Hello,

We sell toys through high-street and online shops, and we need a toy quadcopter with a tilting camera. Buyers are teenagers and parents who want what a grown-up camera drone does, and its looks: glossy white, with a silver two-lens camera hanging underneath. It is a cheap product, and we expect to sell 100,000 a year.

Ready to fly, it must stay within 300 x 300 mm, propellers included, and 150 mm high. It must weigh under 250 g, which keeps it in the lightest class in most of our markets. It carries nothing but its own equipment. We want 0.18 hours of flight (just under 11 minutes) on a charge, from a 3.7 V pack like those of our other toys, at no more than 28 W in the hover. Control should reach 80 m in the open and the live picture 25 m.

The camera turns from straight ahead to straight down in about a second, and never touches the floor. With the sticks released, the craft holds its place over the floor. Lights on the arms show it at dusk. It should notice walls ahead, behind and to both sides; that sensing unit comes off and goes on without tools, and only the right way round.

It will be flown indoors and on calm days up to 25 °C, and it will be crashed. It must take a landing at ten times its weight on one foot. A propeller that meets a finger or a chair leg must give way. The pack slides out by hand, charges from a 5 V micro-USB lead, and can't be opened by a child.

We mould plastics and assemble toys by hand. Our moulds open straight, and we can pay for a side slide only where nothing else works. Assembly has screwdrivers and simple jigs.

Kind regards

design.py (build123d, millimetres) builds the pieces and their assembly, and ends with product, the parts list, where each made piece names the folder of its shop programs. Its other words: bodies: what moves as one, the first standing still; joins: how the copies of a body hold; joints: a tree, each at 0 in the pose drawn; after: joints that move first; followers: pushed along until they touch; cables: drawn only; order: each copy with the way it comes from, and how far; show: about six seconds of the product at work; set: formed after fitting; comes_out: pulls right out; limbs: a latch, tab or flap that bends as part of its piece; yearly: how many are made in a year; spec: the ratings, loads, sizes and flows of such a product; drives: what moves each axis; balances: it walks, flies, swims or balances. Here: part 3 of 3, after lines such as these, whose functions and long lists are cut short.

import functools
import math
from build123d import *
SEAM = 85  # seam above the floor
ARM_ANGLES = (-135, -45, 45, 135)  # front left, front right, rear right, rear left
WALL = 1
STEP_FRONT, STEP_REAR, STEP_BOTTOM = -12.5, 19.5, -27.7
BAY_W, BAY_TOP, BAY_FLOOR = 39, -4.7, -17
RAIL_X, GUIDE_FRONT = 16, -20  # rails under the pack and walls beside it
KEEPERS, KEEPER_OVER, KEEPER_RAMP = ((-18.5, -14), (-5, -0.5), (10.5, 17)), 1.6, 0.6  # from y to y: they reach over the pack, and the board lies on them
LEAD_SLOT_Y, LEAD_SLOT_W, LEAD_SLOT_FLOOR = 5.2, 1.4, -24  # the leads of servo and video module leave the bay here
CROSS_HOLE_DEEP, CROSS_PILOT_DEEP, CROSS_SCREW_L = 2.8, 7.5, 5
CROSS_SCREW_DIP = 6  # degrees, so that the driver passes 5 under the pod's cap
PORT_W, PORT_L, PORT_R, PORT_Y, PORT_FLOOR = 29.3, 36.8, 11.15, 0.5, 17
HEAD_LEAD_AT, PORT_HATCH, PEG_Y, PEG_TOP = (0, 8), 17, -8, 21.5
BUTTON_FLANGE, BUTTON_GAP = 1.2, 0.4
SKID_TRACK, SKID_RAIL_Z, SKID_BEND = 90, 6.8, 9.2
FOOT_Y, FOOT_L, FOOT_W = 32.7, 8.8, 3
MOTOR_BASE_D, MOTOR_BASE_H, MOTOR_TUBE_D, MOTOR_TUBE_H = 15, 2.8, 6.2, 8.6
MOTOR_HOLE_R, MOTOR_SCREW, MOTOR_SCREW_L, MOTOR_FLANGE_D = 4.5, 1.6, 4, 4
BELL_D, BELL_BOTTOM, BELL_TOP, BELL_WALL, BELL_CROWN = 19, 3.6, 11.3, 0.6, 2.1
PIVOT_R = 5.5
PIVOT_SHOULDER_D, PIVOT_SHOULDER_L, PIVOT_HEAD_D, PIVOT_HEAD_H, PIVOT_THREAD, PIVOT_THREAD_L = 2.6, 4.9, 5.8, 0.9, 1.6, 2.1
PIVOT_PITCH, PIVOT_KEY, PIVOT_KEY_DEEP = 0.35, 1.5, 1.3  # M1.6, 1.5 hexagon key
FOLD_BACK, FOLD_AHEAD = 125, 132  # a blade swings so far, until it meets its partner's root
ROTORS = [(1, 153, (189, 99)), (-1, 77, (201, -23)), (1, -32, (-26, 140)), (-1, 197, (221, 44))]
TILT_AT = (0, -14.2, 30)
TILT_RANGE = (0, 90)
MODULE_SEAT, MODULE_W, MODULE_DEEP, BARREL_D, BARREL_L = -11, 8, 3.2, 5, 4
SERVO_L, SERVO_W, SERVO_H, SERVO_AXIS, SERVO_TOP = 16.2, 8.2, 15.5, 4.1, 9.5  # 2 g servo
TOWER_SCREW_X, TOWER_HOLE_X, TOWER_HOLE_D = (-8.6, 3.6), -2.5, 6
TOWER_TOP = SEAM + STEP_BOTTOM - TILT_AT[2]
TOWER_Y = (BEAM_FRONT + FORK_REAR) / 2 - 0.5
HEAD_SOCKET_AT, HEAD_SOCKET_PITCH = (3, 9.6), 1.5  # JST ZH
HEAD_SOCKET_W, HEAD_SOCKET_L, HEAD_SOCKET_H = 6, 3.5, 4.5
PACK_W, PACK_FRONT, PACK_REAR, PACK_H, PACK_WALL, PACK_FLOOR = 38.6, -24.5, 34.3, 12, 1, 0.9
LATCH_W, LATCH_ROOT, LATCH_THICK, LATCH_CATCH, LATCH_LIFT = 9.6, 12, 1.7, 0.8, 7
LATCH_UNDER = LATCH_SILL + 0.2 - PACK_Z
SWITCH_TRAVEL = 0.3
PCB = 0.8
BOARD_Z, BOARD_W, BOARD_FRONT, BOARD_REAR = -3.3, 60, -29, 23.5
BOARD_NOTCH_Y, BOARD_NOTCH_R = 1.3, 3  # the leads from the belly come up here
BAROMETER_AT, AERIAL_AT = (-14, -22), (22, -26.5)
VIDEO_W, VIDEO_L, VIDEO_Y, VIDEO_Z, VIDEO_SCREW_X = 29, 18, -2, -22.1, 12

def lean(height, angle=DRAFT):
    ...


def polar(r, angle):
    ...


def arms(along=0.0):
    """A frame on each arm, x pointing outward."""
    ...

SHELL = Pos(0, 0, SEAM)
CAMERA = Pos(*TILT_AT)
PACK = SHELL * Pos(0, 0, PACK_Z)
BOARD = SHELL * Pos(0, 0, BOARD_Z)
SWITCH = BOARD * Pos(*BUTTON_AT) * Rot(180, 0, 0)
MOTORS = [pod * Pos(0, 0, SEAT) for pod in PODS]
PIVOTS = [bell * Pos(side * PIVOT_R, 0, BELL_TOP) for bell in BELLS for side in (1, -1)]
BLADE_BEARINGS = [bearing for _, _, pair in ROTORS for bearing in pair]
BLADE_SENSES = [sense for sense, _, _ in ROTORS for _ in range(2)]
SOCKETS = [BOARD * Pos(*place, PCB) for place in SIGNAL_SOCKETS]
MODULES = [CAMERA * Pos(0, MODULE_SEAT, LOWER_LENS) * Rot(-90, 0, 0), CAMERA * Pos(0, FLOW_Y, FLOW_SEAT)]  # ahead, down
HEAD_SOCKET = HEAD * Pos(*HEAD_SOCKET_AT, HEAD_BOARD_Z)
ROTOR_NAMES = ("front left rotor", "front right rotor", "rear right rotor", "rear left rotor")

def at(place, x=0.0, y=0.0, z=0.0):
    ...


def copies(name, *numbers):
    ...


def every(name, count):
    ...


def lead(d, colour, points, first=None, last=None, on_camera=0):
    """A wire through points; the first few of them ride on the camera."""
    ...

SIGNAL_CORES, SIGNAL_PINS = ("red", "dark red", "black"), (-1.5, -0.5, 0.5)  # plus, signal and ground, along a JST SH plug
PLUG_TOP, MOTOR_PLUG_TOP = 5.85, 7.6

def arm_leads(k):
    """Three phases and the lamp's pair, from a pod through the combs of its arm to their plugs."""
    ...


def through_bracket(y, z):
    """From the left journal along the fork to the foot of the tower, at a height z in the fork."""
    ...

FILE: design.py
def from_bay(side, n):
    """Out through the slot in the bay's wall, up through the board's notch and over the board to a plug at its rear."""
    step, socket = 0.85 * (n - 1), SOCKETS[1 + (side > 0)]
    run = [(BAY_W / 2 - 0.4, LEAD_SLOT_Y, LEAD_SLOT_FLOOR + 2.6 + step), (BAY_W / 2 + 1.4, LEAD_SLOT_Y, LEAD_SLOT_FLOOR + 3 + step), (23.4, LEAD_SLOT_Y - 0.6 + step, -18.5), (BOARD_W / 2 - 1.9, BOARD_NOTCH_Y + step, BOARD_Z - 3), (BOARD_W / 2 - 1.9, BOARD_NOTCH_Y + step, 2),
           (25.5, BOARD_NOTCH_Y + 1 + step, 9.5), (14, 11 + step, 12.5)]
    return [*[at(SHELL, side * x, y, z) for x, y, z in run], at(socket, SIGNAL_PINS[n] + side * 1.5, -1.5, PLUG_TOP + 5), at(socket, SIGNAL_PINS[n], 0, PLUG_TOP)]


def camera_leads():
    leads, floor = [], SEAM + STEP_BOTTOM + WALL
    ahead = [at(MODULES[0], -MODULE_W / 2, -1.5, 2.6), at(CAMERA, -10, -5, -2.3), *through_bracket(-1.2, -0.6)]
    down = [at(MODULES[1], MODULE_W / 2, 2, 2.6), at(MODULES[1], 6.5, 2.5, 6)]
    for n, (run, way) in enumerate(((ahead, -1), (down, 1))):
        x, socket_x = TOWER_HOLE_X + 1.5 * n - 0.75, 8 * n
        run += [at(CAMERA, x, TOWER_Y + 1, 13), at(CAMERA, x, TOWER_Y, TOWER_TOP), (x + 1.5 + 4 * n, TILT_AT[1] + TOWER_Y - 2.8, floor + 3.8), at(SHELL, socket_x, VIDEO_Y + VIDEO_L / 2 - 0.3, VIDEO_Z + PCB + 0.8)]
        leads.append(lead(1.2, "black", run, (way, 0, 0), (0, -1, 0), on_camera=3 * (1 - n)))
    for n, colour in enumerate(SIGNAL_CORES):
        step, x, y = 0.85 * (n - 1), (RAIL_X + BAY_W / 2) / 2 + 0.2, KEEPERS[2][0] + 1.2
        run = [at(CAMERA, SERVO_TOP - SERVO_H, 1, -step), at(CAMERA, -12, 0.9, -0.7 - step / 2), *through_bracket(0.5, -3.8 - step), at(CAMERA, -5, 25.2, 2.5 - step), at(CAMERA, 7 + step, 25.5, 8),
               at(CAMERA, 9.6, TOWER_Y + 2 + step, TOWER_TOP - 6), at(CAMERA, 12.4, TOWER_Y + 2 + step, TOWER_TOP - 1.8), (15.4, y + 4.6 + step, 52.5), (16.6, y + 2.2, 49.5 - step), (x, y - step, 52.5), (x, y - step, floor),
               (x - 0.4, LEAD_SLOT_Y + 2, floor + 4.4 + step), *from_bay(1, n)]
        leads.append(lead(0.7, colour, run, (-1, 0, 0), (0, 0, -1), on_camera=3))
    return leads


def other_leads():
    """The head's lead lies in a loop, so that it is plugged with the head held clear of the port."""
    head, video = [], []
    for n, (pin, colour) in enumerate(zip(SIGNAL_PINS, SIGNAL_CORES)):
        x, y = HEAD_LEAD_AT[0] + 1.2 * (n - 1), HEAD_LEAD_AT[1]
        loop = [at(SHELL, x, *place) for place in ((y, PORT_FLOOR + 1), (y - 6, 13.5), (-14, 13), (-18, 10), (-14, 7), (y - 4, 7.5))]
        head.append(lead(0.8, colour, [at(HEAD_SOCKET, (n - 1) * HEAD_SOCKET_PITCH, 0, -HEAD_SOCKET_H - 1.5), *loop, at(SOCKETS[0], pin, 0, PLUG_TOP)], (0, 0, -1), (0, 0, -1)))
        start = [at(SHELL, -11, LEAD_SLOT_Y + n - 1, VIDEO_Z + PCB + 0.8), at(SHELL, 0.8 - RAIL_X, LEAD_SLOT_Y, LEAD_SLOT_FLOOR + 4 + 0.85 * (n - 1))]
        video.append(lead(0.8, colour, start + from_bay(-1, n), (-1, 0, 0), (0, 0, -1)))
    aerial = [at(BOARD, *AERIAL_AT, PCB), at(BOARD, AERIAL_AT[0] + 2, AERIAL_AT[1] - 3, 6), at(SHELL * arms()[1], 60, -5, 3)]
    wifi_aerial = [at(SHELL, -6, VIDEO_Y - VIDEO_L / 2 + 0.5, VIDEO_Z + PCB), at(SHELL, -6, -16, VIDEO_Z + 2.5), at(SHELL, 0, -21, VIDEO_Z + 1), at(SHELL, 14, -21, VIDEO_Z + 1)]
    return head + video + [lead(0.8, "grey", aerial, (0, 0, 1)), lead(0.8, "grey", wifi_aerial)]


def moulded(folder, finish, material="ABS"):
    return {"folder": folder, "material": material, "finish": finish}


def bought(name, material, finish, grams, **more):
    return {"bought": name, "material": material, "finish": finish, "grams": grams, **more}


def tapped(d, pitch, places, start, end):
    return [{"male": False, "d": d, "pitch": pitch, "from": [x, y, start], "to": [x, y, end]} for x, y in places]


WHITE, SILVER = "#eeeef2 plastic", "#c4c6ca paint"
MOTOR = "brushless outrunner motor 1503, 4000 KV, 3.7 V, 4 A peak, shaft 2"
SERVO = "micro servo 2 g, 3.7 V, plastic gears 200:1, 0.02 N m"
SWITCH_UNIT = "tactile switch 6 x 6 x 4.3, surface mount, 1.6 N"
BLADE_COPIES = [f"Blade {'CCW' if sense > 0 else 'CW'}-{BLADE_SENSES[:k + 1].count(sense)}" for k, sense in enumerate(BLADE_SENSES)]
STATORS = [[f"Motor {part}-{k}" for part in ("base", "stator", "winding")] + copies("Motor bearing", 2 * k - 1, 2 * k) for k in (1, 2, 3, 4)]
TURNING = [[f"Motor {part}-{k}" for part in ("bell", "crown", "magnets", "shaft", "clip")] for k in (1, 2, 3, 4)]
TOP_SOCKETS = every("Signal socket", 3) + every("Motor socket", 4) + every("Lamp socket", 4)
OPENING = {f"blade {k + 1}": round((ROTORS[k // 2][1] + 180 * (k % 2) - bearing + 180) % 360 - 180) for k, bearing in enumerate(BLADE_BEARINGS)}  # swing that stands each blade straight out


def spun(turns):
    return {name: sense * 360 * turns for name, (sense, _, _) in zip(ROTOR_NAMES, ROTORS)}


def blade_hinge(k):
    """Spin, its load, opens the blade; it folds until it meets its partner."""
    name, partner = f"blade {k + 1}", f"blade {k + 2 - 2 * (k % 2)}"
    swing = sorted(OPENING[name] + BLADE_SENSES[k] * fold for fold in (-FOLD_BACK, FOLD_AHEAD))
    return {"name": name, "type": "hinge", "on": ROTOR_NAMES[k // 2], "moves": name, "at": at(PIVOTS[k]), "axis": (0, 0, 1), "range": swing, "after": {partner: OPENING[partner]}, "holds_by": "load"}


def put(names, way=None, travel=30):
    return {"put": [names] if isinstance(names, str) else names, **({"from": list(way), "travel": travel} if way else {})}


ABOVE, BELOW, AHEAD, BEHIND = (0, 0, 1), (0, 0, -1), (0, -1, 0), (0, 1, 0)

product = {
    "name": "Toy camera quadcopter",
    "yearly": 100000,
    "pieces": {
        "Lower shell": moulded("lower_shell", WHITE),
        "Upper shell": moulded("upper_shell", WHITE),
        "Arm window": moulded("arm_window", "#6e5560 plastic", "PC"),
        "Pod cap": moulded("pod_cap", WHITE),
        "Skid": moulded("skid", WHITE),
        "Power button": moulded("power_button", WHITE),
        "Blade CCW": moulded("blade_ccw", "#3a3a38 plastic", "PA6-GF30"),
        "Blade CW": moulded("blade_cw", "#3a3a38 plastic", "PA6-GF30"),

        "Pivot screw": {"folder": "pivot_screw", "material": "cold-heading steel C10C", "finish": "blackened steel",
                        "threads": [{"male": True, "d": PIVOT_THREAD, "pitch": PIVOT_PITCH, "from": [0, 0, -PIVOT_PITCH], "to": [0, 0, -PIVOT_THREAD_L]}]},  # set with thread locker, which is not listed as a join
        "Upper bracket": moulded("upper_bracket", SILVER),
        "Lower bracket": moulded("lower_bracket", SILVER),
        "Camera front": moulded("camera_front", SILVER),
        "Camera rear": moulded("camera_rear", SILVER),
        "Upper panel": moulded("upper_panel", "black plastic"),
        "Lower panel": moulded("lower_panel", "black plastic"),
        "Dummy lens": moulded("dummy_lens", "#3c3e42 plastic", "PC"),
        "Servo horn": moulded("servo_horn", "white plastic", "acetal (POM)"),
        "Head neck": moulded("head_neck", WHITE),
        "Head bottom": moulded("head_bottom", WHITE),
        "Head top": moulded("head_top", WHITE),
        "Head bezel": moulded("head_bezel", WHITE),
        "Head visor": moulded("head_visor", "black plastic", "PC"),
        "Battery tray": {**moulded("battery_tray", "black plastic", "PC-ABS V0"), "set": True},  # its energy director melts in the weld
        "Battery lid": moulded("battery_lid", "black plastic", "PC-ABS V0"),
        "Flight board": {"folder": "flight_board", "material": "FR4", "finish": "green"},
        "Head board": {"folder": "head_board", "material": "FR4", "finish": "green"},
        "Lamp board": {"folder": "lamp_board", "material": "FR4", "finish": "white"},
        "Charging board": {"folder": "charging_board", "material": "FR4", "finish": "green"},
        "Motor base": bought(MOTOR, "aluminium", "black anodised", 1.1, threads=tapped(MOTOR_SCREW, 0.35, [polar(MOTOR_HOLE_R, 120 * k) for k in range(3)], 0, MOTOR_BASE_H)),
        "Motor stator": bought(MOTOR, "silicon steel", "steel", 1.6),
        "Motor winding": bought(MOTOR, "copper", "copper", 1.1),
        "Motor bearing": bought(MOTOR, "bearing steel", "steel", 0.2),
        "Motor bell": bought(MOTOR, "steel", "nickel", 1.5),
        "Motor crown": bought(MOTOR, "aluminium", "black anodised", 1.1, threads=tapped(PIVOT_THREAD, PIVOT_PITCH, [(PIVOT_R, 0), (-PIVOT_R, 0)], BELL_TOP, BELL_TOP - BELL_CROWN)),
        "Motor magnets": bought(MOTOR, "bonded NdFeB", "dark grey", 1.2),
        "Motor shaft": bought(MOTOR, "steel", "steel", 0.3),
        "Motor clip": bought(MOTOR, "spring steel", "blackened steel", 0.02),
        "Servo case": bought(SERVO, "ABS", "black plastic", 1.9),
        "Servo output": bought(SERVO, "acetal", "white plastic", 0.1),
        "Camera module": bought("camera module 720p, 8 x 8, fixed focus, 2.8 V 0.15 W, with lead", "plastic and glass", "#202226 plastic", 0.4),
        "Video module": bought("Wi-Fi video module 2.4 GHz for two cameras, with optical flow, 3.7 V 1.2 W", "circuit board", "green", 2),
        "Infrared emitter": bought("infrared LED 5 mm, 940 nm, 100 mA 0.15 W, in a black light-tight sleeve, formed leads", "epoxy", "black plastic", 0.3),
        "Infrared receiver": bought("infrared receiver module 38 kHz, 5 mm all-round dome, 3 leads, gain control, band-pass and daylight filter, 0.2 mW/m2, 2.7 to 5.5 V", "epoxy", "black plastic", 0.3),
        "Cell": bought("lithium polymer pouch cell 903548, 3.7 V, 1600 mAh, 15 C, 50 long with 20 A protection circuit and 100k thermistor, solder tabs", "foil pouch, lithium polymer", "silver foil", 29),
        "Cell pad": bought("double-sided adhesive pad 20 x 40 x 0.15", "PET", "clear", 0.1),
        "Barometer foam": bought("self-adhesive open-cell foam cap 7 x 7 x 4", "foam", "black foam", 0.01),
        "Battery header": bought("battery blade header with mounting ears, 2 poles, 5 mm pitch, 20 A", "PA6 and plated brass", "black plastic", 0.6),
        "Battery socket": bought("battery blade socket, 2 poles, 5 mm pitch, 20 A", "PA6 and plated brass", "black plastic", 0.4),
        "USB socket": bought("USB micro-B socket, upright, three through-hole shell legs (Molex 105133), 5 V 1.8 A", "stainless steel", "steel", 0.2),
        "Signal socket": bought("JST SH socket, 4 ways, top entry, 1 A", "PA6", "ivory plastic", 0.08),
        "Signal plug": bought("JST SH plug, 4 ways, 1 A", "PA6", "white plastic", 0.05),
        "Motor socket": bought("wire-to-board socket, PH 2.0 pattern with solid pins, 3 ways, top entry, through-hole, 4.5 A", "PA6", "ivory plastic", 0.2),
        "Motor plug": bought("wire-to-board plug, PH 2.0 pattern, 3 ways, 4.5 A", "PA6", "white plastic", 0.12),
        "Lamp socket": bought("JST SH socket, 2 ways, top entry, 1 A", "PA6", "ivory plastic", 0.05),
        "Lamp plug": bought("JST SH plug, 2 ways, 1 A", "PA6", "white plastic", 0.03),
        "Head socket": bought("JST ZH socket, 3 ways, top entry, through-hole, 1 A", "PA6", "ivory plastic", 0.1),
        "Head plug": bought("JST ZH plug, 3 ways, 1 A", "PA6", "white plastic", 0.06),
        "Switch body": bought(SWITCH_UNIT, "PA6", "black plastic", 0.25),
        "Switch plunger": bought(SWITCH_UNIT, "acetal", "grey plastic", 0.025),
        "Shell screw": {"bought": "TAPPING 1.7x5"},
        "Board screw": {"bought": "TAPPING 1.7x5"},
        "Tower screw": {"bought": "TAPPING 1.7x5"},
        "Video screw": {"bought": "TAPPING 1.7x5"},
        "Head screw": {"bought": "TAPPING 1.7x10"},
        "Skid screw": bought("countersunk tapping screw 1.4 x 5, cross recess", "steel", "blackened steel", 0.06,
                             threads=[{"male": True, "d": 1.4, "pitch": -0.45, "from": [0, 0, -0.8], "to": [0, 0, -CROSS_SCREW_L]}]),
        "Bracket screw": {"bought": "TAPPING 1.4x5", "finish": "blackened steel"},
        "Camera screw": {"bought": "TAPPING 1.4x5"},
        # Tightened to 0.03 N m, 9 MPa under the flange; no liquid locker, which would craze the ABS
        "Motor screw": bought("washer-head screw M1.6 x 4, flange 4, cross recess, dry nylon locking patch", "steel", "zinc steel", 0.15,
                              threads=[{"male": True, "d": MOTOR_SCREW, "pitch": 0.35, "from": [0, 0, 0], "to": [0, 0, -MOTOR_SCREW_L]}]),
    },
    "bodies": {
        "airframe": ["Lower shell-1"],
        **{name: TURNING[k] + copies("Pivot screw", 2 * k + 1, 2 * k + 2) for k, name in enumerate(ROTOR_NAMES)},
        **{f"blade {k + 1}": [copy] for k, copy in enumerate(BLADE_COPIES)},
        "camera": ["Camera front-1", "Camera rear-1", "Upper panel-1", "Lower panel-1", "Dummy lens-1", "Servo case-1", "Camera module-1", *every("Camera screw", 2)],
        "pack": ["Battery tray-1", "Battery lid-1", "Cell-1", "Cell pad-1", "Charging board-1", "Battery socket-1", "USB socket-1"],
        "button": ["Power button-1"],
        "plunger": ["Switch plunger-1"],
    },
    "joins": [
        *[[cap, "Lower shell-1", "snap"] for cap in every("Pod cap", 4)],
        ["Head neck-1", "Upper shell-1", "snap"],
        ["Head bezel-1", "Head bottom-1", "glue"],
        ["Head visor-1", "Head bezel-1", "glue"],
        *[[part, "Head board-1", "solder"] for part in every("Infrared emitter", 4) + ["Infrared receiver-1", "Head socket-1"]],
        ["Upper panel-1", "Camera front-1", "glue"],
        ["Lower panel-1", "Camera front-1", "glue"],
        ["Dummy lens-1", "Camera front-1", "glue"],
        ["Camera module-1", "Camera front-1", "glue"],
        ["Camera module-2", "Lower bracket-1", "glue"],
        *[[part, "Flight board-1", "solder"] for part in TOP_SOCKETS + ["Battery header-1", "Switch body-1"]],
        *[[socket.replace("socket", "plug"), socket, "press"] for socket in TOP_SOCKETS],  # plugs hold by their contacts and a friction lock, and pull out by hand
        ["Head plug-1", "Head socket-1", "press"],  # likewise
        ["Barometer foam-1", "Flight board-1", "glue"],
        *[[part, "Charging board-1", "solder"] for part in ("Cell-1", "Battery socket-1", "USB socket-1")],
        ["Cell pad-1", "Cell-1", "glue"],
        ["Cell pad-1", "Battery tray-1", "glue"],
        ["Battery lid-1", "Battery tray-1", "weld"],  # ultrasonic
    ],
    "joints": [
        *[{"name": name, "type": "hinge", "on": "airframe", "moves": name, "at": at(motor), "axis": ABOVE} for name, motor in zip(ROTOR_NAMES, MOTORS)],
        *[blade_hinge(k) for k in range(8)],
        {"name": "camera tilt", "type": "hinge", "on": "airframe", "moves": "camera", "at": TILT_AT, "axis": (1, 0, 0), "range": TILT_RANGE},
        {"name": "pack", "type": "slide", "on": "airframe", "moves": "pack", "at": at(PACK), "axis": BEHIND, "range": (0, 70), "comes_out": True, "after": {"latch": LATCH_LIFT}},
        {"name": "button", "type": "slide", "on": "airframe", "moves": "button", "at": at(SWITCH), "axis": ABOVE, "range": (0, BUTTON_GAP + SWITCH_TRAVEL)},
        {"name": "switch", "type": "slide", "on": "airframe", "moves": "plunger", "at": at(SWITCH), "axis": ABOVE, "range": (0, SWITCH_TRAVEL)},
    ],
    "followers": [{"joint": "switch", "between": ["Switch plunger-1", "Power button-1"], "toward": -1}],
    "limbs": [{"name": "latch", "of": "Battery tray-1", "box": [(-LATCH_W, LATCH_ROOT + LATCH_THICK + 0.4, LATCH_UNDER - 2), (LATCH_W, PACK_REAR, LATCH_UNDER + LATCH_THICK + 0.4)],
               "at": at(PACK, 0, LATCH_ROOT + LATCH_THICK + 0.4, LATCH_UNDER + LATCH_THICK / 2), "axis": (1, 0, 0), "range": (0, LATCH_LIFT)}],
    # A motor gives 2.4 mN m an ampere over its 0.25 A of idle current. Hover: 7200 rpm, 5 mN m, 2.4 A. Full cell and throttle: 9700 rpm, 4 A, thrust 1.8 times the weight.
    "drives": [
        *[{"joint": name, "by": [f"Motor stator-{k + 1}", f"Motor bell-{k + 1}"], "rated": 0.006, "peak": 0.009, "speed": 58000} for k, name in enumerate(ROTOR_NAMES)],
        {"joint": "camera tilt", "by": ["Servo output-1", "Servo case-1"], "rated": 0.007, "peak": 0.02, "speed": 100},  # the output stands still, and the case turns with the camera
    ],
    "balances": True,  # it flies
    # Rails: VBAT, 3.7 V from the cell through a 20 A fuse and the blade connector, feeds only the main switch, its latch and the regulator that the latch enables (8 uA when off).
    # VMAIN, behind the main switch: bridges and motor controllers; 7.5 A in a hover and 17 A at most, as each bridge is held to 4 A.
    # 3.0 V from the flight board's regulator, 0.2 A. VAUX, from VMAIN through a 1.1 A resettable fuse, for lamps, servo, video module and head, 0.7 A.
    # The pack charges at 1 A from USB, outside the craft. A thermistor on the flight board, over the pack, makes the craft land when the board reaches 65 C, which keeps the cell under 60 C.
    # Motors: each has its own bridge and controller on the flight board (VMAIN), whose shunt and comparator cut each pulse at 4 A and stop a blocked rotor;
    # three phase wires run through its arm to a plug; it commutates from back EMF, with no brake or encoder.
    # Lamps: a pair of wires through each arm to a plug, switched on the flight board, 12 mA each.
    # Tilt servo: three wires from the right rear socket of the flight board, through the belly, the tower and the left journal; 0.2 A.
    # Cameras: the forward one has its lead through the left journal, the downward one, for optical flow, up the tower; both go to the video module on the left rear socket; 0.35 A.
    # Head: a lead with a plug at each end, from the socket in the middle of the flight board through the port; 0.1 A in bursts of 38 kHz.
    # Aerials: two wires of a quarter wave, whose far ends are free.
    # Stop: the button toggles the latch, which opens the main switch without the processor; the handset's command stops the bridges; drawing the pack is the hard disconnect.
    "cables": [wire for k in range(4) for wire in arm_leads(k)] + camera_leads() + other_leads(),
    "order": [
        {"group": "servo", "steps": [put(["Servo case-1", "Servo output-1"]), put("Servo horn-1", (1, 0, 0), 10)]},
        {"group": "face", "steps": [put("Camera front-1"), put(["Upper panel-1", "Lower panel-1", "Dummy lens-1"], AHEAD, 10), put("Camera module-1", BEHIND)]},
        {"group": "camera", "steps": [put("Camera rear-1"), put("@servo", AHEAD), put("@face", AHEAD), put(every("Camera screw", 2), BEHIND)]},  # the servo stands in its cradle while the face goes on
        {"group": "gimbal", "steps": [put("Lower bracket-1"), put("Camera module-2", ABOVE, 15), put("@camera", ABOVE, 40), put("Upper bracket-1", ABOVE, 40), put(every("Bracket screw", 4), ABOVE, 40)]},
        {"group": "controller", "steps": [put("Flight board-1"), put("Battery header-1", BELOW, 10), put(["Switch body-1", "Switch plunger-1"], BELOW, 10), put([*TOP_SOCKETS, "Barometer foam-1"], ABOVE, 10)]},
        {"group": "sensors", "steps": [put("Head board-1"), put(every("Infrared emitter", 4), ABOVE, 15), put("Infrared receiver-1", ABOVE, 25), put("Head socket-1", BELOW, 10)]},
        {"group": "head", "steps": [put("Head neck-1"), put("Head bottom-1", ABOVE), put("@sensors", ABOVE), put("Head top-1", ABOVE), put(every("Head screw", 2), BELOW),
                                    put("Head bezel-1", AHEAD, 15), put("Head visor-1", AHEAD, 10), put("Head plug-1", BELOW, 20)]},  # its lead hangs from the neck
        {"group": "cell", "steps": [put("Charging board-1"), put(["Battery socket-1", "USB socket-1"], AHEAD, 10), put("Cell-1", BEHIND, 10), put("Cell pad-1", BELOW, 10)]},
        {"group": "pack", "steps": [put("Battery tray-1"), put("@cell", ABOVE), put("Battery lid-1", ABOVE)]},
        put("Lower shell-1"),
        put("@gimbal", BELOW),
        put(every("Tower screw", 2), ABOVE, 50),
        put(["Video module-1", "Power button-1", *every("Lamp board", 4), *every("Arm window", 4)], ABOVE, 50),
        put(every("Video screw", 2), ABOVE, 50),
        *[put(fixed + turning, ABOVE) for fixed, turning in zip(STATORS, TURNING)],
        put(every("Motor screw", 12), BELOW, 40),
        put("@controller", ABOVE, 40),
        put(every("Board screw", 4), ABOVE),
        put(every("Motor plug", 4) + every("Lamp plug", 4) + copies("Signal plug", 2, 3), ABOVE, 8),  # their leads are laid in the combs and slots
        put("Upper shell-1", ABOVE, 40),
        put(every("Shell screw", 12), BELOW),
        put(every("Skid", 2), BELOW, 15),
        *[put(f"Skid screw-{k + 1}", (*polar(1, angle), -lean(1, CROSS_SCREW_DIP)), 70) for k, angle in enumerate(ARM_ANGLES)],
        put(every("Pod cap", 4), BELOW, 15),
        put(BLADE_COPIES[::2], ABOVE, 15),
        put(BLADE_COPIES[1::2], ABOVE, 15),
        put(every("Pivot screw", 8), ABOVE, 15),
        put("Signal plug-1", ABOVE),  # the head's lead, through the hatch in the port
        put("@head", ABOVE),
        put("@pack", BEHIND, 70),
    ],
    "show": [
        {"move": OPENING, "seconds": 0.8},
        {"move": spun(2), "seconds": 1.2},
        {"move": {**spun(6), "camera tilt": TILT_RANGE[1]}, "seconds": 2, "steady": True},
        {"move": {**spun(10), "camera tilt": TILT_RANGE[0]}, "seconds": 2, "steady": True},
    ],
    "spec": {"grams": 170, "volts": 3.7, "watts": 28, "run_hours": 0.18,
             # Full thrust on a motor, and a landing at ten times the weight
             "loads": [{"on": "Motor base-1", "newtons": 0.9, "way": ABOVE, "at": at(MOTORS[0])}, {"on": "Skid-1", "newtons": 19, "way": ABOVE, "at": (SKID_TRACK / 2, FOOT_Y, 0)}]},
}
